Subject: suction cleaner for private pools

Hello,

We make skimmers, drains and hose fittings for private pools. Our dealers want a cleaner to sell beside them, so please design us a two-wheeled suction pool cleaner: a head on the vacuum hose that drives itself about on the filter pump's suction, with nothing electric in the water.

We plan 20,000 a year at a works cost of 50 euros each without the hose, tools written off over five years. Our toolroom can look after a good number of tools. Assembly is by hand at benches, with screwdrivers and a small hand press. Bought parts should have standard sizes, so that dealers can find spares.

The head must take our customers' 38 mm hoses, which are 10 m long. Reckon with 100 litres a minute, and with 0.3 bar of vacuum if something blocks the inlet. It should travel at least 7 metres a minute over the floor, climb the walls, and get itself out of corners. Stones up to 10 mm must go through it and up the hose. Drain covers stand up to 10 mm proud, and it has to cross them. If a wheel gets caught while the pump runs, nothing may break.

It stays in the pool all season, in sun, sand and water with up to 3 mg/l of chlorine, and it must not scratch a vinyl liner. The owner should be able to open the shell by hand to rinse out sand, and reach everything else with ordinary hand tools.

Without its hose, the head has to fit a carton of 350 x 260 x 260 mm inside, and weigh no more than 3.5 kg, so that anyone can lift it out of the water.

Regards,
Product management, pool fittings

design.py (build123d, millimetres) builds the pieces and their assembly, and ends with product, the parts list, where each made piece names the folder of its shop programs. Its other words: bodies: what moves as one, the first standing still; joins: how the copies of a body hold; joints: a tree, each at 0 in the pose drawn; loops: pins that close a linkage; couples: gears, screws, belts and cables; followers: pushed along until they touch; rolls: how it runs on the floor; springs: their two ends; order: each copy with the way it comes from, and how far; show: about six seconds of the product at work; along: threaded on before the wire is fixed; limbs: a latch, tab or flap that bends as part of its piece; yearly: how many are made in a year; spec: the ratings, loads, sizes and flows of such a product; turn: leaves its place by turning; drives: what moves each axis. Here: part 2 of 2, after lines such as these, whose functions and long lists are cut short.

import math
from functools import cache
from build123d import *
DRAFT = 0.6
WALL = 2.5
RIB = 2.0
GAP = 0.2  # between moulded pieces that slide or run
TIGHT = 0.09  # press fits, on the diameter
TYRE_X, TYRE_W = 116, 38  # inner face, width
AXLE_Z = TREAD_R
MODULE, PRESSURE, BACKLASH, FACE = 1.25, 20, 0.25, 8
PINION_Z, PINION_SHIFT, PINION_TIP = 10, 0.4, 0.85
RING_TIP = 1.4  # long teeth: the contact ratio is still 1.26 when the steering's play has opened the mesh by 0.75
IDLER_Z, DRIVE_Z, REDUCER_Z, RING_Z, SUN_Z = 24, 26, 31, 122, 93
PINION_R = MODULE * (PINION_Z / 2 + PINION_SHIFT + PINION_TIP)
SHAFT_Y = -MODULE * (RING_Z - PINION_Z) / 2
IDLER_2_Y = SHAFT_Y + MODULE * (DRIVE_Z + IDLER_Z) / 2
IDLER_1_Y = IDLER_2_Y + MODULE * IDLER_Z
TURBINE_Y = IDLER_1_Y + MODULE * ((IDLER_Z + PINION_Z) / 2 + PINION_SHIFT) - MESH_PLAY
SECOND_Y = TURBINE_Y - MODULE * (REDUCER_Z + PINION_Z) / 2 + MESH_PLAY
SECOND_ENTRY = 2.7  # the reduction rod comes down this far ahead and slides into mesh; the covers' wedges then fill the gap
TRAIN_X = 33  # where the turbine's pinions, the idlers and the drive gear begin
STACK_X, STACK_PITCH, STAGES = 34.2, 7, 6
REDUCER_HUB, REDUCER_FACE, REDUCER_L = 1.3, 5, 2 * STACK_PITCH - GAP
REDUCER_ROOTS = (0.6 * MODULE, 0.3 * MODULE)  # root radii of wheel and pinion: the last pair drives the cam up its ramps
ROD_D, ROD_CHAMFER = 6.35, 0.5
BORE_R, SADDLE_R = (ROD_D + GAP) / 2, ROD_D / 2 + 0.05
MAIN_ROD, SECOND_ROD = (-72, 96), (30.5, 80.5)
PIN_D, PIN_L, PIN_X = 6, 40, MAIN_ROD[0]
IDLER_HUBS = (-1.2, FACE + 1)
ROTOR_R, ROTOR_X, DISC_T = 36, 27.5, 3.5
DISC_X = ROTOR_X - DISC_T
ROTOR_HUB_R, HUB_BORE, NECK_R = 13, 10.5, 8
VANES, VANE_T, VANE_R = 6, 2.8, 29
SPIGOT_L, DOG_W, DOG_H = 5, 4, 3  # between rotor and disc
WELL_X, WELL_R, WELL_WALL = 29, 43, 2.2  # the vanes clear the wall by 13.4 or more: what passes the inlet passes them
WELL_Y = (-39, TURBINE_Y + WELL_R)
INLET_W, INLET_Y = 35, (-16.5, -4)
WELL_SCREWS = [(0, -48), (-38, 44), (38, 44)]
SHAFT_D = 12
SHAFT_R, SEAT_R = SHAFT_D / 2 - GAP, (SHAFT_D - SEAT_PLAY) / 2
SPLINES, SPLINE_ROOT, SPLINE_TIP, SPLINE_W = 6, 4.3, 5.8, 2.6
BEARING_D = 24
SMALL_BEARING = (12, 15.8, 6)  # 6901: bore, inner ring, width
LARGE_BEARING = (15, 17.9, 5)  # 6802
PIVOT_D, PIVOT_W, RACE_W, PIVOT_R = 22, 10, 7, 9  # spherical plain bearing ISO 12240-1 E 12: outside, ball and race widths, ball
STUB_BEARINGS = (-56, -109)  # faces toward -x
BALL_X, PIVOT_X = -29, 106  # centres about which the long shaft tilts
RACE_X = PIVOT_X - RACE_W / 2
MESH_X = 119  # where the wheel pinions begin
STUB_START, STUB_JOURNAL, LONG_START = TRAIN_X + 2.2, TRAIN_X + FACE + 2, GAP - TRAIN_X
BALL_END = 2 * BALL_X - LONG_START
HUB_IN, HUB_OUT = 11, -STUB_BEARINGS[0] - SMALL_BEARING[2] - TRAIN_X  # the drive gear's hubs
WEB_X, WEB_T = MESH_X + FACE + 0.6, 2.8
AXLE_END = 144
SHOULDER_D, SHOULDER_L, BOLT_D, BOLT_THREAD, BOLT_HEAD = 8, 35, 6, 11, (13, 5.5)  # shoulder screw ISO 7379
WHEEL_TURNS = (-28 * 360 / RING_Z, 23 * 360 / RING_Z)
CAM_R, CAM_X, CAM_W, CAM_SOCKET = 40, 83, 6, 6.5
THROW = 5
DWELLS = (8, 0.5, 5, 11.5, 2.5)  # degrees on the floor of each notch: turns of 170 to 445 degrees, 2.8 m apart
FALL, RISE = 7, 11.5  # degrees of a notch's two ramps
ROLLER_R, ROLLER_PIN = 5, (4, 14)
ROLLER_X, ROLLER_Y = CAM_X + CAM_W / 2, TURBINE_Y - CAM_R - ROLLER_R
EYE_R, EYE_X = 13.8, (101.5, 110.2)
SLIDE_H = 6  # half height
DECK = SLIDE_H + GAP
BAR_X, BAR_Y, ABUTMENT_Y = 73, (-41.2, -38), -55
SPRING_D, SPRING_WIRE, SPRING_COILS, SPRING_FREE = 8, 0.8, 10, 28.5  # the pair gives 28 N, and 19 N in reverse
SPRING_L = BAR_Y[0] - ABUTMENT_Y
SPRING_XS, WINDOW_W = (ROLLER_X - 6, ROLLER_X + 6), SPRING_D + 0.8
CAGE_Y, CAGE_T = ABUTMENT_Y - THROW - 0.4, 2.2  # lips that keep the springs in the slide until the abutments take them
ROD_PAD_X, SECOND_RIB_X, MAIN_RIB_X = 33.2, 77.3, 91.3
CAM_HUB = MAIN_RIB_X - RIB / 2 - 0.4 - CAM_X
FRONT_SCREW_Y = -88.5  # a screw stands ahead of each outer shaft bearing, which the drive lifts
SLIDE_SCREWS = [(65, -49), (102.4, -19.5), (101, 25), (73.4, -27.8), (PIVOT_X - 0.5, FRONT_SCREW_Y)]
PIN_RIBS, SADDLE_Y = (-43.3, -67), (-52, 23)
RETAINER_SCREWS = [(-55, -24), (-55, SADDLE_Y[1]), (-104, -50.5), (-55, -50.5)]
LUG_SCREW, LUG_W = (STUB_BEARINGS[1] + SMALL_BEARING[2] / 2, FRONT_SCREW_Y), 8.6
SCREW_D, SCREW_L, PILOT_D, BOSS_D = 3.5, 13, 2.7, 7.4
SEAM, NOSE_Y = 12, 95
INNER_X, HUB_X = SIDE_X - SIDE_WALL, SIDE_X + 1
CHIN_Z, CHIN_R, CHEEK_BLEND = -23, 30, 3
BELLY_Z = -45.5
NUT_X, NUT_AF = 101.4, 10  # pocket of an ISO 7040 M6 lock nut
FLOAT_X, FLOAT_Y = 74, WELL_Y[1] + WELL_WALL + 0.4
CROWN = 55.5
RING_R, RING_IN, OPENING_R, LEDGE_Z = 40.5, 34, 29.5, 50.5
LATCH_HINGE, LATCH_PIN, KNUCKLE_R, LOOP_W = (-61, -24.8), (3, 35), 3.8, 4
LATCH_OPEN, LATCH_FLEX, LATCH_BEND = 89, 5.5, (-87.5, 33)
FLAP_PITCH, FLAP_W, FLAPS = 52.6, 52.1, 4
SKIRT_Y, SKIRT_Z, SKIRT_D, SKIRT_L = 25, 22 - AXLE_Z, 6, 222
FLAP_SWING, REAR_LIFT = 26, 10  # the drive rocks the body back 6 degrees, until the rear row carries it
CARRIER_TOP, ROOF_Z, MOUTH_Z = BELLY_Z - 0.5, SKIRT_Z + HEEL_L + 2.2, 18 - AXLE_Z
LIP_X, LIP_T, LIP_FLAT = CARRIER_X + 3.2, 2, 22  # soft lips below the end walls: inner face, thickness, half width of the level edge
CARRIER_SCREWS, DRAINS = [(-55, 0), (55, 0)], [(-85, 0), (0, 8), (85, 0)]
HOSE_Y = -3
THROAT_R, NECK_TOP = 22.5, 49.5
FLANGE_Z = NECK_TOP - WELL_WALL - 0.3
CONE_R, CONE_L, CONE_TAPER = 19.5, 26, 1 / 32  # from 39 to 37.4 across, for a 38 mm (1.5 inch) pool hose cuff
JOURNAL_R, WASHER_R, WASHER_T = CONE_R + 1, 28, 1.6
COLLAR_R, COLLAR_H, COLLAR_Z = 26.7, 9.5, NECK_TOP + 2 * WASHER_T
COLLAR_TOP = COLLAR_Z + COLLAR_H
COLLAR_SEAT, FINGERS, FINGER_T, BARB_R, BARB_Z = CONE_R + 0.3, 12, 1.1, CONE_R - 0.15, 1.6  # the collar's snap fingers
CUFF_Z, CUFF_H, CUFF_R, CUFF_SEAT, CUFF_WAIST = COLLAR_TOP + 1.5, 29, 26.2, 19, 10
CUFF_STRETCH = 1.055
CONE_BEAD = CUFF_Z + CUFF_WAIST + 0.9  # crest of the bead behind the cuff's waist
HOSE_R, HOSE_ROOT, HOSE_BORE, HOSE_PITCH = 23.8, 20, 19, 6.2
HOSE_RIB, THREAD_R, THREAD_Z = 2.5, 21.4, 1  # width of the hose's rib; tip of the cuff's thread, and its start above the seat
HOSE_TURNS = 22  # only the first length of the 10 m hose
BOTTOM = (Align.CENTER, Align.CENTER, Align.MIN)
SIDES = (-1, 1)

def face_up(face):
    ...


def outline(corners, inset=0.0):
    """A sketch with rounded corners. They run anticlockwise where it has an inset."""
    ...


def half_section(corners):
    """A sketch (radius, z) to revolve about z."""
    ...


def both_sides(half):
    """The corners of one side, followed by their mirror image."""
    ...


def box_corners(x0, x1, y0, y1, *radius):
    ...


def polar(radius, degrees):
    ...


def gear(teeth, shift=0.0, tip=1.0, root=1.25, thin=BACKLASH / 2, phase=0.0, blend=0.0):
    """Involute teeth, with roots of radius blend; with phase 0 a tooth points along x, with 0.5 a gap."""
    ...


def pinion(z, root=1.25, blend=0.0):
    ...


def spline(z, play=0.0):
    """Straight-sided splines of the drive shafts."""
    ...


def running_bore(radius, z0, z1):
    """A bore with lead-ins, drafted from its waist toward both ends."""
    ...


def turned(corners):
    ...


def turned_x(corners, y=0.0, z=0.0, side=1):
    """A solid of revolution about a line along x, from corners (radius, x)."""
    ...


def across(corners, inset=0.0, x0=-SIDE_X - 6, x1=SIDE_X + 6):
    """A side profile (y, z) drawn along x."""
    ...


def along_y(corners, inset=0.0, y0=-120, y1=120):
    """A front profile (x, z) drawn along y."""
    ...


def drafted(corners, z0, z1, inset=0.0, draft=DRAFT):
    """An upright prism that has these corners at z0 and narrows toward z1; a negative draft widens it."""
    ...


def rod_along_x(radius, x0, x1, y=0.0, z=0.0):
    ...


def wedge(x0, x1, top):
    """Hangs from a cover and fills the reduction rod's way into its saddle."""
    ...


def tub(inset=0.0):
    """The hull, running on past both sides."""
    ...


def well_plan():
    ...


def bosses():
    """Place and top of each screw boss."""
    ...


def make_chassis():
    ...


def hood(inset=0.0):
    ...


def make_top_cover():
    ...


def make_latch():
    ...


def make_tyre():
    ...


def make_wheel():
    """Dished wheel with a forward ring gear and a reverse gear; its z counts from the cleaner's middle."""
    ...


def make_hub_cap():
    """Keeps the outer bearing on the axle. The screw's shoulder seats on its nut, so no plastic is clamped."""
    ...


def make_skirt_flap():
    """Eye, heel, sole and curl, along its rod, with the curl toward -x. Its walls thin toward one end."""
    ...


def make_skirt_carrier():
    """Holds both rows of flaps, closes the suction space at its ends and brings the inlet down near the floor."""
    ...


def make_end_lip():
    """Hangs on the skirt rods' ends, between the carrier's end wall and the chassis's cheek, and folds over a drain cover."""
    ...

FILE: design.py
def rod(diameter, length, lead=ROD_CHAMFER):
    with BuildPart() as bar:
        Cylinder(diameter / 2, length, align=BOTTOM)
        chamfer(bar.edges().filter_by(GeomType.CIRCLE), lead)
    return bar.part


def make_skirt_rod():
    """Lies loose in the carrier, captive between the chassis's cheeks."""
    return rod(SKIRT_D, SKIRT_L)


def make_main_rod():
    return rod(ROD_D, MAIN_ROD[1] - MAIN_ROD[0])


def make_reduction_rod():
    return rod(ROD_D, SECOND_ROD[1] - SECOND_ROD[0])


# Turbine and gears


def turbine_end():
    """Disc, neck and pinion of one end of the turbine, along z from its middle."""
    with BuildPart() as end:
        revolve(half_section([(0, DISC_X), (ROTOR_R, DISC_X), (ROTOR_R - 0.1, ROTOR_X, 1.2), (NECK_R + 0.1, ROTOR_X, 0.5), (NECK_R, TRAIN_X), (0, TRAIN_X)]), Axis.Z)
        extrude(pinion(TRAIN_X), FACE)
        revolve(half_section([(0, DISC_X), (5.1, DISC_X), (4.9, TRAIN_X - 2.5), (BORE_R + 0.4, TRAIN_X - 1), (0, TRAIN_X - 1)]), Axis.Z, mode=Mode.SUBTRACT)
        revolve(running_bore(BORE_R, TRAIN_X - 1, TRAIN_X + FACE), Axis.Z, mode=Mode.SUBTRACT)
    return end.part


@cache
def make_turbine_rotor():
    """Hub and low fixed vanes, hollow toward the rising water; two notches in the hub drive the disc."""
    with BuildSketch(Plane.XY.offset(DISC_X)) as vane:
        SlotArc(Edge.make_three_point_arc((ROTOR_HUB_R - 0.6, 0), (20.5, 1.4), polar(VANE_R - VANE_T / 2, -10)), VANE_T)
    with BuildPart() as rotor:
        add(turbine_end())
        revolve(half_section([(HUB_BORE, -DISC_X), (ROTOR_HUB_R - 0.5, -DISC_X), (ROTOR_HUB_R, DISC_X), (HUB_BORE - 0.5, DISC_X)]), Axis.Z)
        blade = extrude(vane.sketch, -2 * DISC_X, taper=DRAFT, mode=Mode.PRIVATE)
        with PolarLocations(0, VANES):
            add(blade)
        add(drafted(box_corners(-DOG_W / 2, DOG_W / 2, -ROTOR_HUB_R, ROTOR_HUB_R), -DISC_X, DOG_H - DISC_X, draft=5), mode=Mode.SUBTRACT)
    return rotor.part


@cache
def make_turbine_disc():
    """Closes the rotor: pressed into its hub, keyed by two dogs, and captive on the rod between it and the gears."""
    seat, tip = HUB_BORE + TIGHT / 2, DISC_X - SPIGOT_L
    with BuildPart() as disc:
        add(turbine_end())
        revolve(half_section([(8.2, DISC_X), (8.3, tip), (seat - 0.5, tip), (seat - 0.05, tip + 0.6), (seat, DISC_X)]), Axis.Z)
        for side in SIDES:
            add(drafted(box_corners(0.1 - DOG_W / 2, DOG_W / 2 - 0.1, *sorted((side * (HUB_BORE - 1), side * (ROTOR_HUB_R - 0.6)))), DISC_X, DISC_X - DOG_H + GAP, draft=5))
    return disc.part


def web_recess(inner, outer, z, depth):
    """Hollows a gear's face down to its web."""
    return half_section([(inner, z), (outer, z), (outer - 0.1, z + depth, 0.5), (inner + 0.1, z + depth, 0.5)])


@cache
def make_idler():
    start, end = IDLER_HUBS
    with BuildPart() as idler:
        extrude(gear(IDLER_Z), FACE)
        for z, way in ((0, 1), (FACE, -1)):
            revolve(web_recess(5.5, 11, z, way * (FACE - WALL) / 2), Axis.Z, mode=Mode.SUBTRACT)
        revolve(half_section([(0, start), (5.3, start), (5.4, 0), (5.4, FACE), (5.3, end), (0, end)]), Axis.Z)
        revolve(running_bore((PIN_D + GAP) / 2, start, end), Axis.Z, mode=Mode.SUBTRACT)
    return idler.part


@cache
def make_drive_gear():
    """Slides on the stub shaft's splines; the long shaft's end, in its other socket, keeps it there."""
    seat, floor = SHAFT_D / 2, STUB_START - GAP - TRAIN_X
    with BuildPart() as drive:
        extrude(gear(DRIVE_Z, phase=0.5), FACE)
        for z, way in ((0, 1), (FACE, -1)):
            revolve(web_recess(8.3, 12.4, z, way * (FACE - WALL) / 2), Axis.Z, mode=Mode.SUBTRACT)
        revolve(half_section([(0, -HUB_IN), (8, -HUB_IN), (8.2, 0), (8.2, FACE), (7.8, HUB_OUT), (0, HUB_OUT)]), Axis.Z)
        loft([spline(floor, 0.06), spline(floor + FACE, 0.15)], ruled=True, mode=Mode.SUBTRACT)
        revolve(half_section([(0, floor + FACE - 1), (SPLINE_ROOT, floor + FACE - 1), (seat, floor + FACE), (seat, HUB_OUT - 0.8), (seat + 0.5, HUB_OUT), (0, HUB_OUT)]), Axis.Z, mode=Mode.SUBTRACT)
        loft([spline(-FACE, GAP + 0.09), spline(0, GAP)], ruled=True, mode=Mode.SUBTRACT)
        revolve(half_section([(0, -FACE), (SPLINE_TIP + 0.4, -FACE), (6.8, -HUB_IN), (0, -HUB_IN)]), Axis.Z, mode=Mode.SUBTRACT)
    return drive.part


@cache
def make_reduction_gear():
    with BuildPart() as reducer:
        extrude(Plane.XY.offset(REDUCER_HUB) * gear(REDUCER_Z, -PINION_SHIFT, phase=0.5, blend=REDUCER_ROOTS[0]), REDUCER_FACE)
        revolve(web_recess(5.1, 14.8, REDUCER_HUB, WALL), Axis.Z, mode=Mode.SUBTRACT)
        Cylinder(5, REDUCER_HUB, align=BOTTOM)
        extrude(pinion(REDUCER_HUB + REDUCER_FACE, blend=REDUCER_ROOTS[1]), REDUCER_L - REDUCER_HUB - REDUCER_FACE)
        revolve(running_bore(BORE_R, 0, REDUCER_L), Axis.Z, mode=Mode.SUBTRACT)
    return reducer.part


def cam_outline():
    """Five lobes and notches. The cam turns clockwise; the roller lies toward -x, on a lobe."""
    lobe, low = (360 - sum(DWELLS)) / len(DWELLS) - FALL - RISE, CAM_R - THROW
    edges, start = [], 180 - lobe / 4
    for dwell in DWELLS:
        edge = start + lobe
        marks = [start, edge, edge + 2, edge + FALL + dwell + 2.5, edge + FALL + dwell + RISE]
        edges += [Edge.make_three_point_arc(*(polar(r, a + (b - a) * k / 2) for k in range(3))) for r, a, b in ((CAM_R, *marks[:2]), (low, *marks[2:4]))]
        edges += [Edge.make_line(polar(CAM_R, marks[1]), polar(low, marks[2])), Edge.make_line(polar(low, marks[3]), polar(CAM_R, marks[4]))]
        start = marks[4]
    return face_up(Face(Wire(edges)))


@cache
def make_cam():
    """A dished disc whose socket sits on the last reduction gear's pinion."""
    with BuildSketch(Plane.XY.offset(WALL)) as dish:
        add(cam_outline())
        offset(amount=-WALL)
    with BuildPart() as cam:
        with BuildSketch() as rim:
            add(cam_outline())
            fillet([v for v in rim.vertices() if Vector(v).length > CAM_R - 0.1], 2)
        extrude(amount=CAM_W)
        extrude(dish.sketch, CAM_W, mode=Mode.SUBTRACT)
        revolve(half_section([(0, -CAM_SOCKET), (9.4, -CAM_SOCKET), (9.5, 0), (5.8, 0), (5.6, CAM_HUB), (0, CAM_HUB)]), Axis.Z)
        extrude(gear(PINION_Z, PINION_SHIFT, PINION_TIP + 0.1, 1.15, -0.1, blend=REDUCER_ROOTS[1]), -CAM_SOCKET, mode=Mode.SUBTRACT)
        revolve(running_bore(BORE_R, 0, CAM_HUB), Axis.Z, mode=Mode.SUBTRACT)
    return cam.part


# Drive shafts


def shaft_pockets(corners, floor=1.1):
    """A pocket on each side of a shaft's middle web, from its corners (x, z)."""
    return [Rot(90, 0, 0) * drafted(corners, side * floor, side * 7, draft=-1) for side in SIDES]


def lattice(z0, z1, bays):
    """Two flats, and triangular pockets in them that leave two rails and a zigzag of ribs."""
    half, reach = (z1 - z0) / bays / 2, 3.7
    pockets = shaft_pockets(box_corners(-SHAFT_D, SHAFT_D, z0 - 0.4, z1 + 0.4), 3.9)
    for k in range(2 * bays + 1):
        z, way = z0 + half * k, 1 if k % 2 else -1
        corners = [(way * reach, z - (half - 2.2) * (k > 0), 0.4), (way * reach, z + (half - 2.2) * (k < 2 * bays), 0.4), (-way * (reach - 1.6), z, 0.4)]
        pockets += shaft_pockets(corners if way > 0 else corners[::-1])
    return pockets


def plain_pockets(*spans):
    return [pocket for span in spans for pocket in shaft_pockets(box_corners(-2.2, 2.2, *span, 0.8))]


def pinion_core():
    return turned([(0, 111), (3, 111), (3.2, MESH_X + FACE), (0, MESH_X + FACE)])


def spline_core(start):
    return turned([(0, start), (1.7, start), (1.6, start + 9), (0, start + 9)])


def shaft_head(neck, collar):
    """Bearing seat, collar and pinion, with a lead-in on the teeth. The shaft floats between this bearing and the wheel's web."""
    end = MESH_X + FACE
    with BuildPart() as head:
        extrude(pinion(MESH_X, RING_TIP + 0.2), FACE)
        revolve(half_section([(0, MESH_X), (PINION_R + 1, MESH_X), (PINION_R + 1, end - 1.8), (PINION_R - 0.8, end), (0, end)]), Axis.Z, mode=Mode.INTERSECT)
        revolve(half_section([(0, neck), (SHAFT_R, neck), (SEAT_R, neck + 1), (SEAT_R, collar), (PINION_R + 0.05, collar), (PINION_R + 0.05, MESH_X), (0, MESH_X)]), Axis.Z)
        add([pinion_core(), *plain_pockets((neck + 1.5, -STUB_BEARINGS[1] - 0.5))], mode=Mode.SUBTRACT)
    return head.part


@cache
def make_stub_shaft():
    """Drives the wheel on the drive side; along z from the cleaner's middle."""
    seat, neck = 1 - STUB_BEARINGS[0], -STUB_BEARINGS[1] - SMALL_BEARING[2] - 2
    with BuildPart() as shaft:
        extrude(spline(STUB_START), STUB_JOURNAL - STUB_START)
        revolve(half_section([(0, STUB_START), (SPLINE_ROOT + 0.3, STUB_START), (SPLINE_TIP + 0.3, STUB_START + 1.5), (SPLINE_TIP + 0.3, STUB_JOURNAL), (0, STUB_JOURNAL)]), Axis.Z, mode=Mode.INTERSECT)
        revolve(half_section([(0, STUB_JOURNAL), (SHAFT_R, STUB_JOURNAL), (SEAT_R, STUB_JOURNAL + 0.5), (SEAT_R, seat), (SHAFT_R, seat + 1), (SHAFT_R, neck), (0, neck)]), Axis.Z)
        add([spline_core(STUB_START), *lattice(seat + 2, neck - 1, 3), *plain_pockets((STUB_JOURNAL + 3, seat - 6.5), (seat - 4.5, seat))], mode=Mode.SUBTRACT)
        add(shaft_head(neck, -STUB_BEARINGS[1]))
    return shaft.part


@cache
def make_long_shaft():
    """Swings about its short, loose splines and drives the steering wheel."""
    neck = PIVOT_X - PIVOT_W / 2 - 2
    with BuildPart() as shaft:
        extrude(spline(LONG_START), BALL_END - LONG_START)
        revolve(half_section([(0, LONG_START), (SPLINE_TIP - 0.9, LONG_START), (SPLINE_TIP + 0.5, BALL_X), (SPLINE_TIP + 0.5, BALL_END), (0, BALL_END)]), Axis.Z, mode=Mode.INTERSECT)
        revolve(half_section([(0, BALL_END), (3.9, BALL_END), (SHAFT_R, BALL_END + 2), (SHAFT_R, neck), (0, neck)]), Axis.Z)
        add([spline_core(LONG_START), *lattice(BALL_END + 3.5, neck - 1, 9)], mode=Mode.SUBTRACT)
        add(shaft_head(neck, PIVOT_X + PIVOT_W / 2))
    return shaft.part


# Steering slide


def slide_seat():
    seat = (PIVOT_D - TIGHT) / 2
    return turned_x([(0, EYE_X[0] - 1), (seat - 1.4, EYE_X[0] - 1), (seat - 1.4, RACE_X), (seat, RACE_X), (seat, RACE_X + RACE_W), (seat + 0.5, EYE_X[1] + 0.3), (0, EYE_X[1] + 0.3)], SHAFT_Y)


@cache
def make_slide():
    """Carries the long shaft's bearing and the cam roller, and cages both springs."""
    arm, (front, back), fork, tail = EYE_X[1] - 3.8, BAR_Y, CAM_W / 2 + 0.4, SLIDE_SCREWS[1][1] + 6
    lips = CAGE_Y - CAGE_T
    plan = [(arm, SHAFT_Y + 10), (EYE_X[1], SHAFT_Y + 10), (EYE_X[1], tail), (arm, tail), (arm, back, 0.8), (BAR_X, back), (BAR_X, lips), (2 * ROLLER_X - BAR_X, lips), (2 * ROLLER_X - BAR_X, front, 0.8), (arm, front, 0.8)]
    windows = [box_corners(x - WINDOW_W / 2, x + WINDOW_W / 2, CAGE_Y, front) for x in SPRING_XS]
    slits = [box_corners(x - RIB / 2 - 0.6, x + RIB / 2 + 0.6, lips - 1, CAGE_Y + 1) for x in SPRING_XS]
    with BuildPart() as pip:
        r = SPRING_D / 2 - SPRING_WIRE - 0.15
        with BuildSketch(Plane.XY.offset(-1)):
            Rectangle(SPRING_D, 1.8)
            Rectangle(1.8, SPRING_D)
        extrude(amount=6)
        revolve(half_section([(0, -1), (r, -1), (r, 3.5), (r - 1, 4.5), (0, 4.5)]), Axis.Z, mode=Mode.INTERSECT)
    with BuildPart() as slide:
        add([drafted(plan, 0, side * SLIDE_H) for side in SIDES])
        # A web ties the spring cage to the arm and the eye, so that the ring gear can't bend the pinion out of mesh
        web = box_corners(2 * ROLLER_X - BAR_X - 1, arm + 1, SHAFT_Y + EYE_R - 1, front + 1)
        add([drafted(web, 0, side * WALL / 2) for side in SIDES])
        add([drafted(hole, 0, side * (SLIDE_H + 1), draft=-DRAFT) for hole in windows + slits for side in SIDES], mode=Mode.SUBTRACT)
        add(turned_x([(0, EYE_X[0] - 0.2), (EYE_R, EYE_X[0] + 0.1, 0.5), (EYE_R, EYE_X[1] - 0.4, 0.5), (0, EYE_X[1] - 0.15)], SHAFT_Y))
        cheek = outline([(back - 1, -4.5), (ROLLER_Y + 4.5, -4.5, 4.4), (ROLLER_Y + 4.5, 4.5, 4.4), (back - 1, 4.5)])
        for x in (ROLLER_X - fork - 3, ROLLER_X + fork):
            extrude(Plane.YZ.offset(x) * cheek, 3)
        with Locations(*(Pos(x, front, 0) * Rot(90, 0, 0) for x in SPRING_XS)):
            add(pip.part)
        add([slide_seat(), rod_along_x((ROLLER_PIN[0] - TIGHT) / 2, ROLLER_X - 8, ROLLER_X + 8, ROLLER_Y)], mode=Mode.SUBTRACT)
    return slide.part


@cache
def make_roller():
    with BuildPart() as roller:
        Cylinder(ROLLER_R, CAM_W, align=BOTTOM)
        chamfer(roller.edges().filter_by(GeomType.CIRCLE), 0.3)
        revolve(running_bore((ROLLER_PIN[0] + GAP) / 2, 0, CAM_W), Axis.Z, mode=Mode.SUBTRACT)
    return roller.part


def tube(bore, outside, length):
    with BuildPart() as sleeve:
        Cylinder(outside / 2, length, align=BOTTOM)
        Hole(bore / 2)
    return sleeve.part


def make_spring():
    return tube(SPRING_D - 2 * SPRING_WIRE, SPRING_D, SPRING_L)


# Inner covers


def retainer_seats():
    """Half seats for the stub shaft's bearings, the idler pins and the main rod."""
    seat, lip, width = BEARING_D / 2, BEARING_D / 2 - 1.8, SMALL_BEARING[2]
    inner, outer = STUB_BEARINGS[0], STUB_BEARINGS[1]
    steps = [(0, outer - 2), (lip, outer - 2), (lip, outer - 0.05), (seat, outer), (seat, outer + width), (lip, outer + width + 0.05), (lip, outer + width + 2), (seat, outer + width + 2.1)]
    steps += [(seat, inner - 2.1), (lip, inner - 2), (lip, inner - 0.05), (seat, inner), (seat, inner + width), (lip, inner + width + 0.05), (lip, inner + width + 3), (0, inner + width + 3)]
    return [turned_x(steps, SHAFT_Y)] + [rod_along_x(d / 2 + 0.05, PIN_X - GAP, PIN_RIBS[0] + 2, y) for y, d in ((IDLER_1_Y, PIN_D), (IDLER_2_Y, PIN_D), (TURBINE_Y, ROD_D))]


@cache
def make_retainer():
    """Holds the main rod, the idler pins and the stub shaft's bearings in their saddles."""
    inner, outer, edge, hump = STUB_BEARINGS[0] + 8, STUB_BEARINGS[1] - 1.6, PIN_RIBS[0] + RIB / 2, BEARING_D / 2 + WALL
    (x, y), step, waist, back = LUG_SCREW, SADDLE_Y[0] + 1, RETAINER_SCREWS[2][1] + 6, RETAINER_SCREWS[1][1] + 6
    front, boss = SHAFT_Y - hump - 2, SHAFT_Y - hump - 0.05
    plan = [(outer, boss), (x + 6, boss), (x + 8, front, 1), (inner, front, 1), (inner, step, 1), (edge, step, 1), (edge, back, 3), (PIN_X - 4, back, 3), (PIN_X - 4, waist, 3), (outer, waist, 3)]
    with BuildPart() as retainer:
        add(turned_x([(0, outer + 0.1), (hump, outer + 0.4, 1), (hump, inner - 0.4, 1), (0, inner - 0.1)], SHAFT_Y))
        add([turned_x([(0, PIN_X - 2.7), (5.6, PIN_X - 2.5, 1.5), (5.6, edge - 0.3, 0.5), (0, edge - 0.1)], y) for y in (IDLER_1_Y, IDLER_2_Y, TURBINE_Y)])
        split(bisect_by=Plane.XY)
        extrude(outline(plan), WALL, taper=DRAFT)
        # The front screw's lug lies high, where the chin leaves room for its boss
        lug = [(y - 3.4, DECK), (boss - 0.1, DECK), (boss - 0.03, 0), (SHAFT_Y, 0), (SHAFT_Y, DECK + WALL), (y - 3.3, DECK + WALL)]
        add(across(lug) & drafted(box_corners(x - LUG_W / 2, x + LUG_W / 2, y - 4, SHAFT_Y), 0, DECK + WALL))
        add(retainer_seats(), mode=Mode.SUBTRACT)
        with Locations(*RETAINER_SCREWS, (x, y, DECK)):
            Hole(SCREW_D / 2 + GAP, WALL + 0.1)
    return retainer.part


def eye_hood(inset):
    """Tunnel of the slide cover, in which the slide's eye travels."""
    reach = EYE_R + GAP + WALL
    tunnel = [(SHAFT_Y - reach - 0.4, -8), (SHAFT_Y + THROW + reach + 0.4, -8), (SHAFT_Y + THROW + reach - 0.4, reach, 14), (SHAFT_Y - reach + 0.4, reach, 14)]
    ends = [(EYE_X[0] - 0.9 - WALL + inset, 0), (EYE_X[1] + 0.4 + inset, 0), (EYE_X[1] + 0.1 + inset, 20), (EYE_X[0] - 0.6 - WALL + inset, 20)]
    return across(tunnel, inset) & along_y(ends)


@cache
def make_slide_cover():
    """Keeps the slide in its guides and both rods in their saddles, and straddles the cam."""
    edge, left, finger = EYE_X[1] + 0.4, SLIDE_SCREWS[0][0] - 5.5, SECOND_RIB_X - 1.1
    slot, slot_y, nose, ear = (CAM_X - 0.8, MAIN_RIB_X - 1.1), TURBINE_Y - CAM_R - 2, FRONT_SCREW_Y - 3.4, SLIDE_SCREWS[3][0] - 4.2
    plan = [(left, CAGE_Y - CAGE_T, 3), (EYE_X[0] - 6, CAGE_Y - CAGE_T, 2), (EYE_X[0] - 6, nose, 2), (edge, nose, 1), (edge, SLIDE_SCREWS[2][1] + 6, 2), (slot[1], SLIDE_SCREWS[2][1] + 6, 2)]
    plan += [(slot[1], slot_y, 1), (slot[0], slot_y, 1), (slot[0], SECOND_Y + 5, 1), (finger, SECOND_Y + 5, 1), (finger, SECOND_Y - 6, 1)]
    plan += [(ear, SECOND_Y - 6, 2), (ear, BAR_Y[1] + 3, 1), (left, BAR_Y[1] + 3, 3)]
    with BuildPart() as cover:
        add(eye_hood(0))
        split(bisect_by=Plane.XY.offset(DECK))
        extrude(Plane.XY.offset(DECK) * outline(plan), WALL, taper=DRAFT)
        add(eye_hood(WALL), mode=Mode.SUBTRACT)
        with Locations(*((x, y, DECK) for x, y in SLIDE_SCREWS)):
            Hole(SCREW_D / 2 + GAP, WALL + 0.1)
        # One rib holds the reduction rod down when the cam overruns, the other ties the tunnel to the screw behind it
        add(drafted(box_corners(slot[0] - 0.6 - RIB, slot[0] - 0.6, BAR_Y[1], SECOND_Y + 3), DECK + 1, DECK + WALL + 6))
        add(drafted(box_corners(edge - 0.8 - RIB, edge - 0.8, SHAFT_Y + THROW, SLIDE_SCREWS[1][1] + 8), DECK + 1, DECK + WALL + 6) - eye_hood(WALL / 2))
        # A guide over each spring
        add([drafted(box_corners(x - RIB / 2, x + RIB / 2, ABUTMENT_Y + 0.5, BAR_Y[0] - 1), DECK, SPRING_D / 2 + 0.3) for x in SPRING_XS])
        # A tongue in each saddle, and a stop behind each rod
        for x, y, end, lap in ((SECOND_RIB_X, SECOND_Y, SECOND_ROD[1], 1), (MAIN_RIB_X, TURBINE_Y, MAIN_ROD[1], 0)):
            add([drafted(box_corners(x - 1, x + 1, y - 2.9 - lap, y + 2.9), DECK, SADDLE_R), drafted(box_corners(end + GAP, end + 1.6, y - 2.9, y + 2.9), DECK, 0)])
        add(wedge(SECOND_RIB_X - 0.9, SECOND_RIB_X + 0.9, DECK))
    return cover.part


def dome(inset):
    """The turbine cover's body; inset 0 is its inside."""
    profile = [(WELL_Y[0] - 0.1, -8), (WELL_Y[1] + 0.1, -8), (WELL_Y[1] - 0.4, WELL_R, WELL_R - 1), (WELL_Y[0] + 0.4, WELL_R, WELL_R - 1)]
    return across(profile, inset) & along_y(both_sides([(WELL_X - inset, -1), (WELL_X - inset - 0.5, WELL_R + 6)]))


def throat(grow=0.0):
    lip = NECK_TOP - WELL_WALL + grow
    return Pos(0, HOSE_Y, 0) * turned([(0, 20), (THROAT_R + 0.3 + grow, 20), (THROAT_R + grow, lip), (0, lip)])


def well_seats():
    """Half bores in the well's side walls, for the turbine's necks and the reduction rod."""
    return [rod_along_x(NECK_R + 0.4, -WELL_X - 4, WELL_X + 4, TURBINE_Y), rod_along_x(SADDLE_R, WELL_X + 1, ROD_PAD_X + 1, SECOND_Y)]


@cache
def make_turbine_cover():
    """Closes the well over its tongue, and carries the swivel."""
    with BuildPart() as cover:
        add(dome(-WELL_WALL))
        fillet([e for e in cover.edges() if (e @ 0).X * (e @ 1).X > 0 and (e @ 0.5).Z > 0], 1.5)
        add(turned_x([(0, WELL_X + 0.5), (6.4, WELL_X + 0.5), (6.4, ROD_PAD_X - 0.1, 0.3), (0, ROD_PAD_X)], SECOND_Y))  # holds down the reduction rod
        split(bisect_by=Plane.XY)
        add(wedge(SECOND_ROD[0], ROD_PAD_X - 0.3, 0))
        with Locations((0, HOSE_Y, 0)):
            add(turned([(0, 20), (THROAT_R + 2.6, 20), (THROAT_R + WELL_WALL, NECK_TOP, 0.6), (0, NECK_TOP)]))
        for x, y in WELL_SCREWS:
            lug = box_corners(x - 5 - 7 * (x > 0), x + 5 + 7 * (x < 0), y - 5, y + 5 + 7 * (x == 0), 3)
            extrude(outline(lug), WALL, taper=DRAFT)
        add([dome(0), throat()], mode=Mode.SUBTRACT)
        add([drafted(well_plan(), -1, 2.2, -1.25), *well_seats()], mode=Mode.SUBTRACT)
        with Locations(*WELL_SCREWS):
            Hole(SCREW_D / 2 + GAP, WALL + 1)
        with Locations((0, HOSE_Y, NECK_TOP)):
            Hole(JOURNAL_R + GAP, WELL_WALL + 1)
    return cover.part


@cache
def make_float():
    """Closed-cell foam that keeps the head upright under water."""
    plan = box_corners(-FLOAT_X, FLOAT_X, FLOAT_Y, NOSE_Y - 6, 3)
    with BuildPart() as block:
        add([drafted(plan, 0, CROWN, draft=1), drafted(plan, 0, CHIN_Z, draft=1)])
        add(hood(WALL + 0.3).fuse(tub(WALL)), mode=Mode.INTERSECT)
        add(float_recesses(), mode=Mode.SUBTRACT)
    return block.part


def float_recesses():
    return [drafted(box_corners(side * FLOAT_X / 2 - 20, side * FLOAT_X / 2 + 20, FLOAT_Y - 8, FLOAT_Y + 7, 4), 22, CHIN_Z - 1, draft=-1) for side in SIDES]


# Swivel and hose


def cone_radius(z):
    return CONE_R - (z - CUFF_Z) * CONE_TAPER


@cache
def make_swivel_cone():
    """Takes a 38 mm pool hose cuff; the collar's fingers snap into the groove above its journal."""
    top, wall, step, groove = CUFF_Z + CONE_L, 2.2, COLLAR_Z - 0.1, COLLAR_Z + BARB_Z + 0.05
    flange = [(COLLAR_SEAT - wall, FLANGE_Z - 2, 1), (THROAT_R - 0.4, FLANGE_Z - 2), (THROAT_R - 0.4, FLANGE_Z), (JOURNAL_R, FLANGE_Z), (JOURNAL_R, step)]
    neck = [(BARB_R - 0.1, step), (BARB_R - 0.1, groove), (COLLAR_SEAT, groove), (COLLAR_SEAT, COLLAR_TOP), (CONE_R, CUFF_Z)]
    bead = [(cone_radius(CONE_BEAD + z) + rise, CONE_BEAD + z) for z, rise in ((-0.8, 0), (0, 0.5), (1.8, 0))]
    with BuildPart() as cone:
        revolve(half_section([*flange, *neck, *bead, (cone_radius(top), top, 0.8), (cone_radius(top) - wall, top, 0.5)]), Axis.Z)
    return cone.part


def make_swivel_washer():
    return tube(2 * (JOURNAL_R + 0.3), 2 * WASHER_R, WASHER_T)


def collar_slots():
    return [along_y(box_corners(x - 2.8, x + 2.8, 3.8, 5), 0, side * 19.5, side * 28) for x in (-12.5, 12.5) for side in SIDES]


def collar_bore():
    """The collar's bore, above the fingers' barbs."""
    return turned([(0, BARB_Z), (COLLAR_SEAT + 0.1, BARB_Z), (COLLAR_SEAT + 0.2, COLLAR_H), (0, COLLAR_H)])


@cache
def make_swivel_collar():
    back, roof = COLLAR_SEAT + 0.1 + FINGER_T, COLLAR_H - 2
    finger = [(BARB_R, COLLAR_H), (BARB_R, BARB_Z - 0.2), (COLLAR_SEAT + 0.05, 0), (back, 0), (back + 0.1, roof)]
    with BuildPart() as collar:
        revolve(half_section([*finger, (COLLAR_R - 2.1, roof), (COLLAR_R - 2, 0), (COLLAR_R, 0), (COLLAR_R - 0.1, COLLAR_H, 0.8)]), Axis.Z)
        add([collar_bore(), *collar_slots()], mode=Mode.SUBTRACT)
        with PolarLocations(0, FINGERS, 180 / FINGERS):
            add(drafted(box_corners(BARB_R - 1, back + 0.6, -0.9, 0.9), -1, roof), mode=Mode.SUBTRACT)
    return collar.part


@cache
def make_hose_cuff():
    """Shore 85 A. The hose's spiral rib screws into its left-hand thread. Stretched 5.5 % on the cone, it holds about 50 N wet."""
    on_cone, on_hose = [(cone_radius(CUFF_Z + z) / CUFF_STRETCH, z) for z in (CUFF_WAIST, 2)], HOSE_R - 0.3
    outside = [(22, 0, 0.5), (22.3, 4, 8), (24.3, 12, 1), (24.4, 15.6, 1), (CUFF_R - 0.4, 18.4, 2), (CUFF_R, CUFF_H, 0.8)]
    socket = [(HOSE_R + 0.5, CUFF_H), (on_hose + 0.1, CUFF_H - 1), (on_hose, CUFF_SEAT), (HOSE_ROOT + 1.6, CUFF_SEAT), (HOSE_ROOT + 1.5, CUFF_WAIST + 1.5)]
    with BuildPart() as thread:
        half = (HOSE_PITCH - HOSE_RIB) / 2 - 0.4
        tooth = half_section([(THREAD_R, 0.3 - half, 0.6), (HOSE_R + 0.4, -half), (HOSE_R + 0.4, half), (THREAD_R, half - 0.3, 0.6)])
        sweep(tooth, Edge.make_helix(HOSE_PITCH, HOSE_PITCH, HOSE_ROOT, lefthand=True), is_frenet=True)
    with BuildPart() as cuff:
        revolve(half_section([*outside, *socket, *on_cone, (CONE_R + 0.3, 0)]), Axis.Z)
        # The thread
        with Locations((0, 0, CUFF_SEAT + THREAD_Z)):
            add(thread.part)
    return cuff.part


# Bought pieces


@cache
def make_hose():
    """Pool vacuum hose with a left-hand spiral rib, cut square."""
    length, half = (HOSE_TURNS + 1) * HOSE_PITCH, HOSE_RIB / 2
    with BuildPart() as coil:
        crest = half_section([(HOSE_ROOT - 0.5, -half - 0.35), (HOSE_R, -half, 1.1), (HOSE_R, half, 1.1), (HOSE_ROOT - 0.5, half + 0.35)])
        sweep(crest, Edge.make_helix(HOSE_PITCH, HOSE_PITCH, HOSE_ROOT, lefthand=True), is_frenet=True)
    with BuildPart() as hose:
        revolve(half_section([(HOSE_BORE, -HOSE_PITCH), (HOSE_ROOT, -HOSE_PITCH), (HOSE_ROOT, length), (HOSE_BORE, length)]), Axis.Z)
        with Locations(*((0, 0, THREAD_Z + (k - 0.5) * HOSE_PITCH) for k in range(HOSE_TURNS + 1))):
            add(coil.part)
        split(bisect_by=Plane.XY)
    return hose.part


def make_bearing(bore, inner_ring, width):
    return tube(bore, inner_ring, width), tube(inner_ring + 0.6, BEARING_D, width)


def make_pivot_bearing():
    """Spherical plain bearing: ball and race, about their centre."""
    ball, race = (Pos(0, 0, -width / 2) * tube(SHAFT_D, PIVOT_D, width) for width in (PIVOT_W, RACE_W))
    return ball & Sphere(PIVOT_R - 0.08), race - Sphere(PIVOT_R)


def make_tapping_screw():
    with BuildPart() as screw:
        revolve(half_section([(0, -SCREW_L), (0.35, -SCREW_L), (SCREW_D / 2, 2.8 - SCREW_L), (SCREW_D / 2, 0), (3.3, 0), (3.3, 1.7), (2.2, 2.9), (0, 2.9)]), Axis.Z)
        with BuildSketch(Plane.XY.offset(2.9)):
            Rectangle(3.6, 0.8)
            Rectangle(0.8, 3.6)
        extrude(amount=-1.5, mode=Mode.SUBTRACT)
    return screw.part


def make_wheel_bolt():
    (head, height), tip, r = BOLT_HEAD, -SHOULDER_L - BOLT_THREAD, BOLT_D / 2
    with BuildPart() as bolt:
        shank = [(0, tip), (r - 0.6, tip), (r, tip + 0.6), (r, -SHOULDER_L), (SHOULDER_D / 2, -SHOULDER_L), (SHOULDER_D / 2, 0)]
        revolve(half_section([*shank, (head / 2, 0), (head / 2, height, 0.6), (0, height)]), Axis.Z)
        with BuildSketch(Plane.XY.offset(height)):
            RegularPolygon(2, 6, major_radius=False)
        extrude(amount=-3.3, mode=Mode.SUBTRACT)
    return bolt.part


def make_wheel_nut():
    with BuildPart() as nut:
        with BuildSketch():
            RegularPolygon(NUT_AF / 2, 6, major_radius=False)
            Circle(3, mode=Mode.SUBTRACT)
        extrude(amount=5.2)
        revolve(half_section([(3, 5.2), (4.7, 5.2), (4, 7), (3, 7)]), Axis.Z)
    return nut.part


def on_axis(x, y=0.0, z=0.0, way=1, turn=0.0):
    """Places a round piece across the cleaner: its z points along way * x, its x to the rear."""
    return Plane((x, y, AXLE_Z + z), x_dir=(0, 1, 0), z_dir=(way, 0, 0)).location * Rot(0, 0, turn)


def on_body(x=0.0, y=0.0, z=0.0):
    return Location((x, y, AXLE_Z + z))


if __name__ == "__main__":
    wheel, tyre, cap, flap, skirt_rod = make_wheel(), make_tyre(), make_hub_cap(), make_skirt_flap(), make_skirt_rod()
    idler, reducer, spring, washer = make_idler(), make_reduction_gear(), make_spring(), make_swivel_washer()
    screw, bolt, nut, pin = make_tapping_screw(), make_wheel_bolt(), make_wheel_nut(), rod(PIN_D, PIN_L, 0.6)
    (small_in, small_out), (large_in, large_out), (pivot_in, pivot_out) = make_bearing(*SMALL_BEARING), make_bearing(*LARGE_BEARING), make_pivot_bearing()
    small_places = [on_axis(x, SHAFT_Y) for x in STUB_BEARINGS] + [on_axis(s * (AXLE_END - SMALL_BEARING[2]), way=s) for s in SIDES]
    large_places = [on_axis(s * HUB_X, way=s) for s in SIDES]
    flap_xs = [(k - FLAPS / 2) * FLAP_PITCH + (FLAP_PITCH - FLAP_W) / 2 for k in range(FLAPS)]

    screw_places = [on_body(x, y, top + WALL) for x, y, top in bosses()] + [on_body(x, y, BELLY_Z - WALL) * Rot(180, 0, 0) for x, y in CARRIER_SCREWS]
    assembly = Compound(children=[
        on_body() * make_chassis(),  # Chassis-1
        on_body() * make_top_cover(),  # Top cover-1
        on_body() * make_latch(),  # Latch-1
        on_axis(-LATCH_PIN[1] / 2, *LATCH_HINGE) * rod(*LATCH_PIN, 0.3),  # Latch pin-1
        *[on_axis(0, way=s, turn=t) * wheel for s, t in zip(SIDES, WHEEL_TURNS)],  # Wheel
        *[on_axis(s * TYRE_X, way=s, turn=t) * tyre for s, t in zip(SIDES, WHEEL_TURNS)],  # Tyre
        *[on_axis(s * AXLE_END, way=s) * cap for s in SIDES],  # Hub cap
        *[on_axis(s * (INNER_X + SHOULDER_L), way=s) * bolt for s in SIDES],  # Wheel bolt
        *[on_axis(s * INNER_X, way=-s, turn=90) * nut for s in SIDES],  # Wheel nut
        *[place * small_in for place in small_places],  # Small bearing inner
        *[place * small_out for place in small_places],  # Small bearing outer
        *[place * large_in for place in large_places],  # Large bearing inner
        *[place * large_out for place in large_places],  # Large bearing outer
        on_axis(PIVOT_X, SHAFT_Y) * pivot_in,  # Pivot bearing inner-1
        on_axis(PIVOT_X, SHAFT_Y) * pivot_out,  # Pivot bearing outer-1
        on_body() * make_skirt_carrier(),  # Skirt carrier-1
        *[Rot(0, 0, turn) * on_axis(x, -SKIRT_Y, SKIRT_Z) * flap for turn in (0, 180) for x in flap_xs],  # Skirt flap
        *[on_axis(-SKIRT_L / 2, s * SKIRT_Y, SKIRT_Z) * skirt_rod for s in SIDES],  # Skirt rod
        *[Rot(0, 0, turn) * on_axis(LIP_X) * make_end_lip() for turn in (0, 180)],  # End lip
        on_axis(MAIN_ROD[0], TURBINE_Y) * make_main_rod(),  # Main rod-1
        on_axis(SECOND_ROD[0], SECOND_Y) * make_reduction_rod(),  # Reduction rod-1
        on_axis(0, TURBINE_Y, way=-1) * make_turbine_rotor(),  # Turbine rotor-1
        on_axis(0, TURBINE_Y) * make_turbine_disc(),  # Turbine disc-1
        *[on_axis(-TRAIN_X, y, way=-1, turn=t) * idler for y, t in ((IDLER_1_Y, 180 / IDLER_Z), (IDLER_2_Y, 0))],  # Idler
        *[on_axis(PIN_X, y) * pin for y in (IDLER_1_Y, IDLER_2_Y)],  # Idler pin
        on_axis(-TRAIN_X, SHAFT_Y, way=-1) * make_drive_gear(),  # Drive gear-1
        on_axis(0, SHAFT_Y, way=-1) * make_stub_shaft(),  # Stub shaft-1
        on_axis(0, SHAFT_Y) * make_long_shaft(),  # Long shaft-1
        *[on_axis(STACK_X + k * STACK_PITCH, TURBINE_Y if k % 2 else SECOND_Y, turn=180 * (k % 2)) * reducer for k in range(STAGES)],  # Reduction gear
        on_axis(CAM_X, TURBINE_Y) * make_cam(),  # Cam-1
        on_body() * make_slide(),  # Slide-1
        on_axis(CAM_X, ROLLER_Y) * make_roller(),  # Roller-1
        on_axis(ROLLER_X - ROLLER_PIN[1] / 2, ROLLER_Y) * rod(*ROLLER_PIN, 0.4),  # Roller pin-1
        *[on_body(x, ABUTMENT_Y) * Rot(-90, 0, 0) * spring for x in SPRING_XS],  # Spring
        on_body() * make_retainer(),  # Retainer-1
        on_body() * make_slide_cover(),  # Slide cover-1
        on_body() * make_turbine_cover(),  # Turbine cover-1
        *[place * screw for place in screw_places],  # Screw
        on_body() * make_float(),  # Float-1
        on_body(0, HOSE_Y) * make_swivel_cone(),  # Swivel cone-1
        *[on_body(0, HOSE_Y, NECK_TOP + k * WASHER_T) * washer for k in range(2)],  # Swivel washer
        on_body(0, HOSE_Y, COLLAR_Z) * make_swivel_collar(),  # Swivel collar-1
        on_body(0, HOSE_Y, CUFF_Z) * make_hose_cuff(),  # Hose cuff-1
        on_body(0, HOSE_Y, CUFF_Z + CUFF_SEAT) * make_hose(),  # Hose-1
    ])


def moulded(name, material, finish):
    return {name: {"folder": name.lower().replace(" ", "_"), "material": material, "finish": finish}}


def at(x=0.0, y=0.0, z=0.0):
    return [x, y, AXLE_Z + z]


def copies(name, *numbers):
    return [f"{name}-{n}" for n in numbers]


def hinge(name, place, on="chassis", **more):
    return {"name": name, "type": "hinge", "on": on, "moves": name, "at": place, "axis": [1, 0, 0], **more}


def put(names, way=None, travel=None, **more):
    step = {"put": [names] if isinstance(names, str) else names, **more}
    return {**step, "from": way, "travel": travel} if way else step


def bearing(size, number):
    return [f"{size} bearing inner-{number}", f"{size} bearing outer-{number}"]


BLACK, BLUE, WHITE, STEEL = "#141416 plastic", "#1479dc plastic", "white plastic", "stainless steel"
ACETAL = "acetal (POM)"
UP, DOWN, LEFT, RIGHT, FRONT = [0, 0, 1], [0, 0, -1], [-1, 0, 0], [1, 0, 0], [0, -1, 0]
REDUCERS = [f"reduction {k + 1}" for k in range(STAGES - 1)] + ["cam"]
FLAP_NAMES = [f"{row} flap {k + 1}" for row in ("front", "rear") for k in range(FLAPS)]
TURBINE_RATIO = DRIVE_Z / PINION_Z * RING_Z / PINION_Z

product = {
    "name": "Two-wheeled suction pool cleaner",
    "yearly": 20000,
    "pieces": {
        **moulded("Chassis", "ASA", BLACK),
        **moulded("Top cover", "ASA", BLACK),
        **moulded("Latch", ACETAL, BLUE),
        **moulded("Wheel", ACETAL, BLACK),
        **moulded("Tyre", "TPU", "black rubber"),  # a polyether grade, for life under water
        **moulded("Hub cap", "ASA", BLACK),
        **moulded("Skirt carrier", "ASA", BLACK),
        **moulded("Skirt flap", ACETAL, BLACK),  # heavier than water
        **moulded("End lip", "TPE", "black rubber"),  # Shore 60 A
        **moulded("Turbine rotor", ACETAL, WHITE),
        **moulded("Turbine disc", ACETAL, WHITE),
        **moulded("Idler", ACETAL, WHITE),
        **moulded("Drive gear", ACETAL, WHITE),
        **moulded("Reduction gear", ACETAL, WHITE),
        **moulded("Cam", ACETAL, WHITE),
        **moulded("Stub shaft", "PP-GF30", BLACK),
        **moulded("Long shaft", "PP-GF30", BLACK),
        **moulded("Slide", ACETAL, WHITE),
        **moulded("Roller", ACETAL, WHITE),
        **moulded("Retainer", "ASA", "dark grey plastic"),
        **moulded("Slide cover", "ASA", "dark grey plastic"),
        **moulded("Turbine cover", "ASA", BLACK),
        **moulded("Swivel cone", ACETAL, BLUE),
        **moulded("Swivel washer", "HDPE", BLUE),
        **moulded("Swivel collar", ACETAL, BLUE),
        **moulded("Hose cuff", "TPE", BLUE),
        **moulded("Float", "foam", "#e9e7cf plastic"),
        "Main rod": {"folder": "main_rod", "material": "stainless steel 316", "finish": STEEL},
        "Reduction rod": {"folder": "reduction_rod", "material": "stainless steel 316", "finish": STEEL},
        "Skirt rod": {"folder": "skirt_rod", "material": "stainless steel 316", "finish": STEEL},
        "Spring": {"folder": "spring", "material": "stainless steel 316", "finish": STEEL},
        "Hose": {"bought": "spiral pool vacuum hose 38 mm", "material": "LDPE", "finish": BLACK, "grams": 40},
        "Idler pin": {"bought": f"ISO2338 {PIN_D}x{PIN_L}", "material": "stainless steel 316", "finish": STEEL},
        "Roller pin": {"bought": "ISO2338 {}x{}".format(*ROLLER_PIN), "material": "stainless steel 316", "finish": STEEL},
        "Latch pin": {"bought": "grooved pin ISO 8745 {}x{}".format(*LATCH_PIN), "material": "stainless steel 316", "finish": STEEL, "grams": 2},  # its ridges are not drawn
        "Screw": {"bought": f"TAPPING {SCREW_D}x{SCREW_L}", "material": "stainless steel 316", "finish": STEEL},
        "Wheel bolt": {"bought": f"shoulder screw ISO 7379 {SHOULDER_D}x{SHOULDER_L} M{BOLT_D}", "material": "stainless steel 316", "finish": STEEL, "grams": 21,
                       "threads": [{"male": True, "d": BOLT_D, "pitch": 1, "from": [0, 0, -SHOULDER_L], "to": [0, 0, -SHOULDER_L - BOLT_THREAD]}]},
        "Wheel nut": {"bought": "ISO7040 M6", "material": "stainless steel 316", "finish": STEEL},
        # Acetal races with stainless balls, to run under water: push fits, held by shoulders
        **{f"Small bearing {race}": {"bought": "BEARING 6901", "material": ACETAL, "finish": WHITE} for race in ("inner", "outer")},
        **{f"Large bearing {race}": {"bought": "BEARING 6802", "material": ACETAL, "finish": WHITE} for race in ("inner", "outer")},
        # All plastic, and runs without grease
        **{f"Pivot bearing {race}": {"bought": "spherical plain bearing ISO 12240-1 E 12x22x10", "material": ACETAL, "finish": WHITE, "grams": 2} for race in ("inner", "outer")},
    },
    "bodies": {
        "chassis": ["Chassis-1"],
        "turbine": ["Turbine rotor-1", "Turbine disc-1"],
        "idler 1": ["Idler-1"],
        "idler 2": ["Idler-2"],
        "drive shaft": ["Drive gear-1", "Stub shaft-1", *copies("Small bearing inner", 1, 2)],
        "long shaft": ["Long shaft-1", "Pivot bearing inner-1"],
        "drive wheel": ["Wheel-1", "Tyre-1", "Small bearing outer-3", "Large bearing outer-1"],
        "steering wheel": ["Wheel-2", "Tyre-2", "Small bearing outer-4", "Large bearing outer-2"],
        **{name: [f"Reduction gear-{k + 1}"] + ["Cam-1"] * (name == "cam") for k, name in enumerate(REDUCERS)},
        "slide": ["Slide-1", "Roller pin-1", "Pivot bearing outer-1"],
        "roller": ["Roller-1"],
        **{name: [f"Skirt flap-{k + 1}"] for k, name in enumerate(FLAP_NAMES)},
        "swivel": ["Swivel cone-1", "Swivel collar-1", "Hose cuff-1", "Hose-1"],
        "latch": ["Latch-1", "Latch pin-1"],
    },
    "joins": [
        ["Top cover-1", "Chassis-1", "snap"],  # nothing bends: it is hooked in at the rear, tilted, and the latch holds its front
        ["Latch pin-1", "Latch-1", "press"],  # on its ridges
        ["Turbine disc-1", "Turbine rotor-1", "press"],  # two dogs carry the torque
        ["Roller pin-1", "Slide-1", "press"],  # and captive between two ribs of the chassis
        ["Pivot bearing outer-1", "Slide-1", "press"],  # and captive between the slide's lip and the shaft's collar
        ["Swivel collar-1", "Swivel cone-1", "snap"],
        ["Hose cuff-1", "Swivel cone-1", "press"],
        ["Hose-1", "Hose cuff-1", "press"],  # screwed in; the squeeze on its rib keeps it from turning
        *[[f"Tyre-{n}", f"Wheel-{n}", "press"] for n in (1, 2)],
    ],
    "joints": [
        hinge("turbine", at(0, TURBINE_Y)),
        hinge("idler 1", at(-TRAIN_X - FACE / 2, IDLER_1_Y)),
        hinge("idler 2", at(-TRAIN_X - FACE / 2, IDLER_2_Y)),
        hinge("drive shaft", at(STUB_BEARINGS[0], SHAFT_Y)),
        hinge("drive wheel", at(-WEB_X)),
        hinge("steering wheel", at(WEB_X)),
        *[hinge(name, at(STACK_X + (k + 1) * STACK_PITCH, TURBINE_Y if k % 2 else SECOND_Y)) for k, name in enumerate(REDUCERS)],
        # The guides run along y; within their play the slide follows the arc of the long shaft's bearing
        {"name": "slide", "type": "slide", "on": "chassis", "moves": "slide", "at": at(PIVOT_X, SHAFT_Y), "axis": [-THROW / 2 / (PIVOT_X - BALL_X), 1, 0], "range": [0, THROW]},
        hinge("roller", at(ROLLER_X, ROLLER_Y), on="slide"),
        {"name": "long shaft", "type": "ball", "on": "drive shaft", "moves": "long shaft", "at": at(BALL_X, SHAFT_Y), "axis": [1, 0, 0], "range": {"tilt": [-2.2, 2.2], "lean": [-2.2, 2.2], "turn": [-1, 1]}},
        *[hinge(name, at(way * (k % FLAPS - (FLAPS - 1) / 2) * FLAP_PITCH, -way * SKIRT_Y, SKIRT_Z), axis=[-way, 0, 0], range=[-FLAP_SWING, FLAP_SWING if way > 0 else REAR_LIFT], lifted=True, holds_by="load") for k, name in enumerate(FLAP_NAMES) for way in [1 if k < FLAPS else -1]],
        hinge("swivel", at(0, HOSE_Y, NECK_TOP), axis=UP),
        hinge("latch", at(0, *LATCH_HINGE), range=[0, LATCH_OPEN], after={"catch": LATCH_FLEX}, holds_by=["catch", "Top cover-1"]),  # it opens until it lies on the skirt
    ],
    "limbs": [{"name": "catch", "of": "Latch-1", "box": [[-35, -100, LATCH_BEND[1]], [35, -50, 55]], "at": at(0, *LATCH_BEND), "axis": RIGHT, "range": [0, LATCH_FLEX]}],
    "loops": [{"between": ["long shaft", "slide"], "type": "ball", "at": at(PIVOT_X, SHAFT_Y), "axis": RIGHT}],
    "couples": [
        {"follows": "idler 1", "drive": "turbine", "ratio": -PINION_Z / IDLER_Z, "between": ["Idler-1", "Turbine rotor-1"]},
        {"follows": "idler 2", "drive": "idler 1", "ratio": -1, "between": ["Idler-2", "Idler-1"]},
        {"follows": "drive shaft", "drive": "idler 2", "ratio": -IDLER_Z / DRIVE_Z, "between": ["Drive gear-1", "Idler-2"]},
        {"follows": "drive wheel", "drive": "drive shaft", "ratio": PINION_Z / RING_Z, "between": ["Wheel-1", "Stub shaft-1"]},
        {"follows": "steering wheel", "drive": "drive shaft", "ratio": PINION_Z / RING_Z, "between": ["Wheel-2", "Long shaft-1"]},  # true while the roller is on a lobe; in a notch the pinion meshes the inner gear, at -10 / 93
        *[{"follows": name, "drive": ["turbine", *REDUCERS][k], "ratio": -PINION_Z / REDUCER_Z, "between": [f"Reduction gear-{k + 1}", f"Reduction gear-{k}" if k else "Turbine disc-1"]} for k, name in enumerate(REDUCERS)],
    ],
    "followers": [{"joint": "slide", "between": ["Roller-1", "Cam-1"], "toward": 1}],
    "springs": [{"copy": f"Spring-{k + 1}", "from": ["chassis", at(x, ABUTMENT_Y)], "to": ["slide", at(x, BAR_Y[0])]} for k, x in enumerate(SPRING_XS)],
    "rolls": {"along": FRONT, "wheels": [["drive wheel", "Tyre-1"], ["steering wheel", "Tyre-2"]], "driven_by": "drive wheel"},
    # No electrics: the pool pump draws 100 l/min through the 35 x 12.5 inlet, a jet of 3.6 m/s (7 kPa) that meets the vanes 23 mm from the axis.
    # That is 0.14 N m stalled and 0.10 at 400 rpm, of which the returning vanes churn away about 0.04. Gears of 65 % leave 12 N at the treads.
    # The wheels make 12.6 rpm (31.7 : 1), the cam 0.45 rpm (888 : 1).
    # The water enters the skirts through 1570 mm2 of gaps: 1.0 to 1.2 kPa hold the head down with 25 to 32 N.
    "drives": [{"joint": "turbine", "by": ["Turbine cover-1", "Turbine rotor-1"], "rated": 0.06, "peak": 0.14, "speed": 2400}],
    "order": [
        put("Chassis-1"),
        put(copies("Wheel nut", 1, 2), UP, 25),
        {"group": "slide", "steps": [
            put("Slide-1"),
            put(bearing("Pivot", 1), RIGHT, 10),
            put("Roller-1", UP, 15),
            put("Roller pin-1", LEFT, 16),
            put(copies("Spring", 1, 2), path=[[0, -THROW, 0], [0, 0, 15]]),
        ]},
        put("@slide", UP, 35),  # at its rear stop the caged springs ride down their abutments' lead-ins; the cam's rim then pushes it forward
        {"group": "main rod", "steps": [
            put("Turbine rotor-1"),
            put("Turbine disc-1", RIGHT, 10),
            put("Main rod-1", LEFT, 140),
            *[put(f"Reduction gear-{n}", RIGHT, 70) for n in range(2, STAGES + 1, 2)],
            put("Cam-1", RIGHT, 30),
        ]},
        put("@main rod", UP, 60),
        {"group": "reduction rod", "steps": [
            put("Reduction rod-1"),
            *[put(f"Reduction gear-{n}", RIGHT, 55) for n in range(1, STAGES, 2)],
        ]},
        put("@reduction rod", path=[[0, -SECOND_ENTRY, 0], [0, 0, 50]]),
        put("Idler-1", path=[[0, -4, 0], [0, 0, 35]]),
        put("Idler pin-1", path=[[-12, 0, 0], [0, 0, 20]]),
        put("Idler-2", path=[[0, -4, 0], [0, 0, 35]]),
        put("Idler pin-2", path=[[-12, 0, 0], [0, 0, 20]]),
        put(bearing("Small", 1), UP, 30),
        put(bearing("Small", 2), UP, 30),
        put("Drive gear-1", path=[[FACE + 0.5, 0, 0], [0, 0, 35]]),
        put("Retainer-1", UP, 20),
        put(copies("Screw", *range(4, 9)), UP, 30),
        put("Stub shaft-1", LEFT, 110),
        put("Long shaft-1", RIGHT, 175),
        put("Slide cover-1", UP, 20),
        put(copies("Screw", *range(9, 14)), UP, 30),
        {"group": "swivel", "steps": [
            put("Turbine cover-1"),
            put("Swivel cone-1", DOWN, 95),
            put("Swivel washer-1", UP, 45),
            put("Swivel washer-2", UP, 45),
            put("Swivel collar-1", UP, 45),
        ]},
        put("@swivel", UP, 45),
        put(copies("Screw", 1, 2, 3), UP, 60),
        put("Float-1", UP, 40),
        put("Top cover-1", turn={"at": at(0, NOSE_Y - WALL / 2, LEDGE_Z), "axis": RIGHT, "angle": -5}, path=[[0, 0, 95]]),
        put("Latch-1", FRONT, 45),
        put("Latch pin-1", path=[[40, 0, 0], [0, 0, -80]]),
        {"group": "skirts", "steps": [
            put("Skirt carrier-1"),  # upside down, so that the flaps lie in its grooves
            put(copies("Skirt flap", *range(1, 2 * FLAPS + 1)), DOWN, 55),
            put(copies("Skirt rod", 1, 2), RIGHT, SKIRT_L + 10),
            put("End lip-1", RIGHT, 10),
            put("End lip-2", LEFT, 10),
        ]},
        put("@skirts", DOWN, 60),
        put(copies("Screw", 14, 15), DOWN, 60),
        *[step for n, way, back in ((1, LEFT, RIGHT), (2, RIGHT, LEFT)) for step in (
            {"group": f"wheel {n}", "steps": [
                put(f"Wheel-{n}"),
                put(bearing("Large", n), back, 10),
                put(bearing("Small", n + 2), way, 25),
                put(f"Tyre-{n}", way, 45),
            ]},
            put(f"@wheel {n}", way, 35),
            put(f"Hub cap-{n}", way, 20),
            put(f"Wheel bolt-{n}", way, 60),
        )],
        {"group": "hose", "steps": [
            put("Hose cuff-1"),
            put("Hose-1", UP, 12, lead=-HOSE_PITCH, at=at(0, HOSE_Y, CUFF_Z)),
        ]},
        put("@hose", UP, 30),
    ],
    "show": [
        {"move": {"turbine": -25 * TURBINE_RATIO, "swivel": 25}, "seconds": 1, "steady": True},
        {"move": {"turbine": -60 * TURBINE_RATIO, "swivel": 70, "front flap 1": 8, "front flap 2": 19, "front flap 3": 16}, "seconds": 1.4, "steady": True},
        {"move": {"turbine": -95 * TURBINE_RATIO, "swivel": 115, "front flap 1": 0, "front flap 2": 0, "front flap 3": 0}, "seconds": 1.4, "steady": True},
        {"move": {"turbine": -125 * TURBINE_RATIO, "swivel": 150, "rear flap 2": 8, "rear flap 3": 9, "rear flap 4": 5}, "seconds": 1.2, "steady": True},
        {"move": {"turbine": -158 * TURBINE_RATIO, "swivel": 190, "rear flap 2": 0, "rear flap 3": 0, "rear flap 4": 0}, "seconds": 1.3, "steady": True},
    ],
    "spec": {
        "grams": 2800,
        "size": [2 * (TYRE_X + TYRE_W + 1.5), None, None],
        # The 0.3 bar is the pump's vacuum, below the pool's pressure; the head sees all of it only with a blocked inlet
        "flows": [{"of": "water", "bar": 0.3, "in": at(0, sum(INLET_Y) / 2, MOUTH_Z + 3), "out": at(0, HOSE_Y, CUFF_Z + CUFF_SEAT + HOSE_TURNS * HOSE_PITCH), "bore": 12}],
        "loads": [{"joint": f"{side} wheel", "newton_metres": 3.2} for side in ("drive", "steering")],  # the stalled turbine on one jammed wheel
    },
}
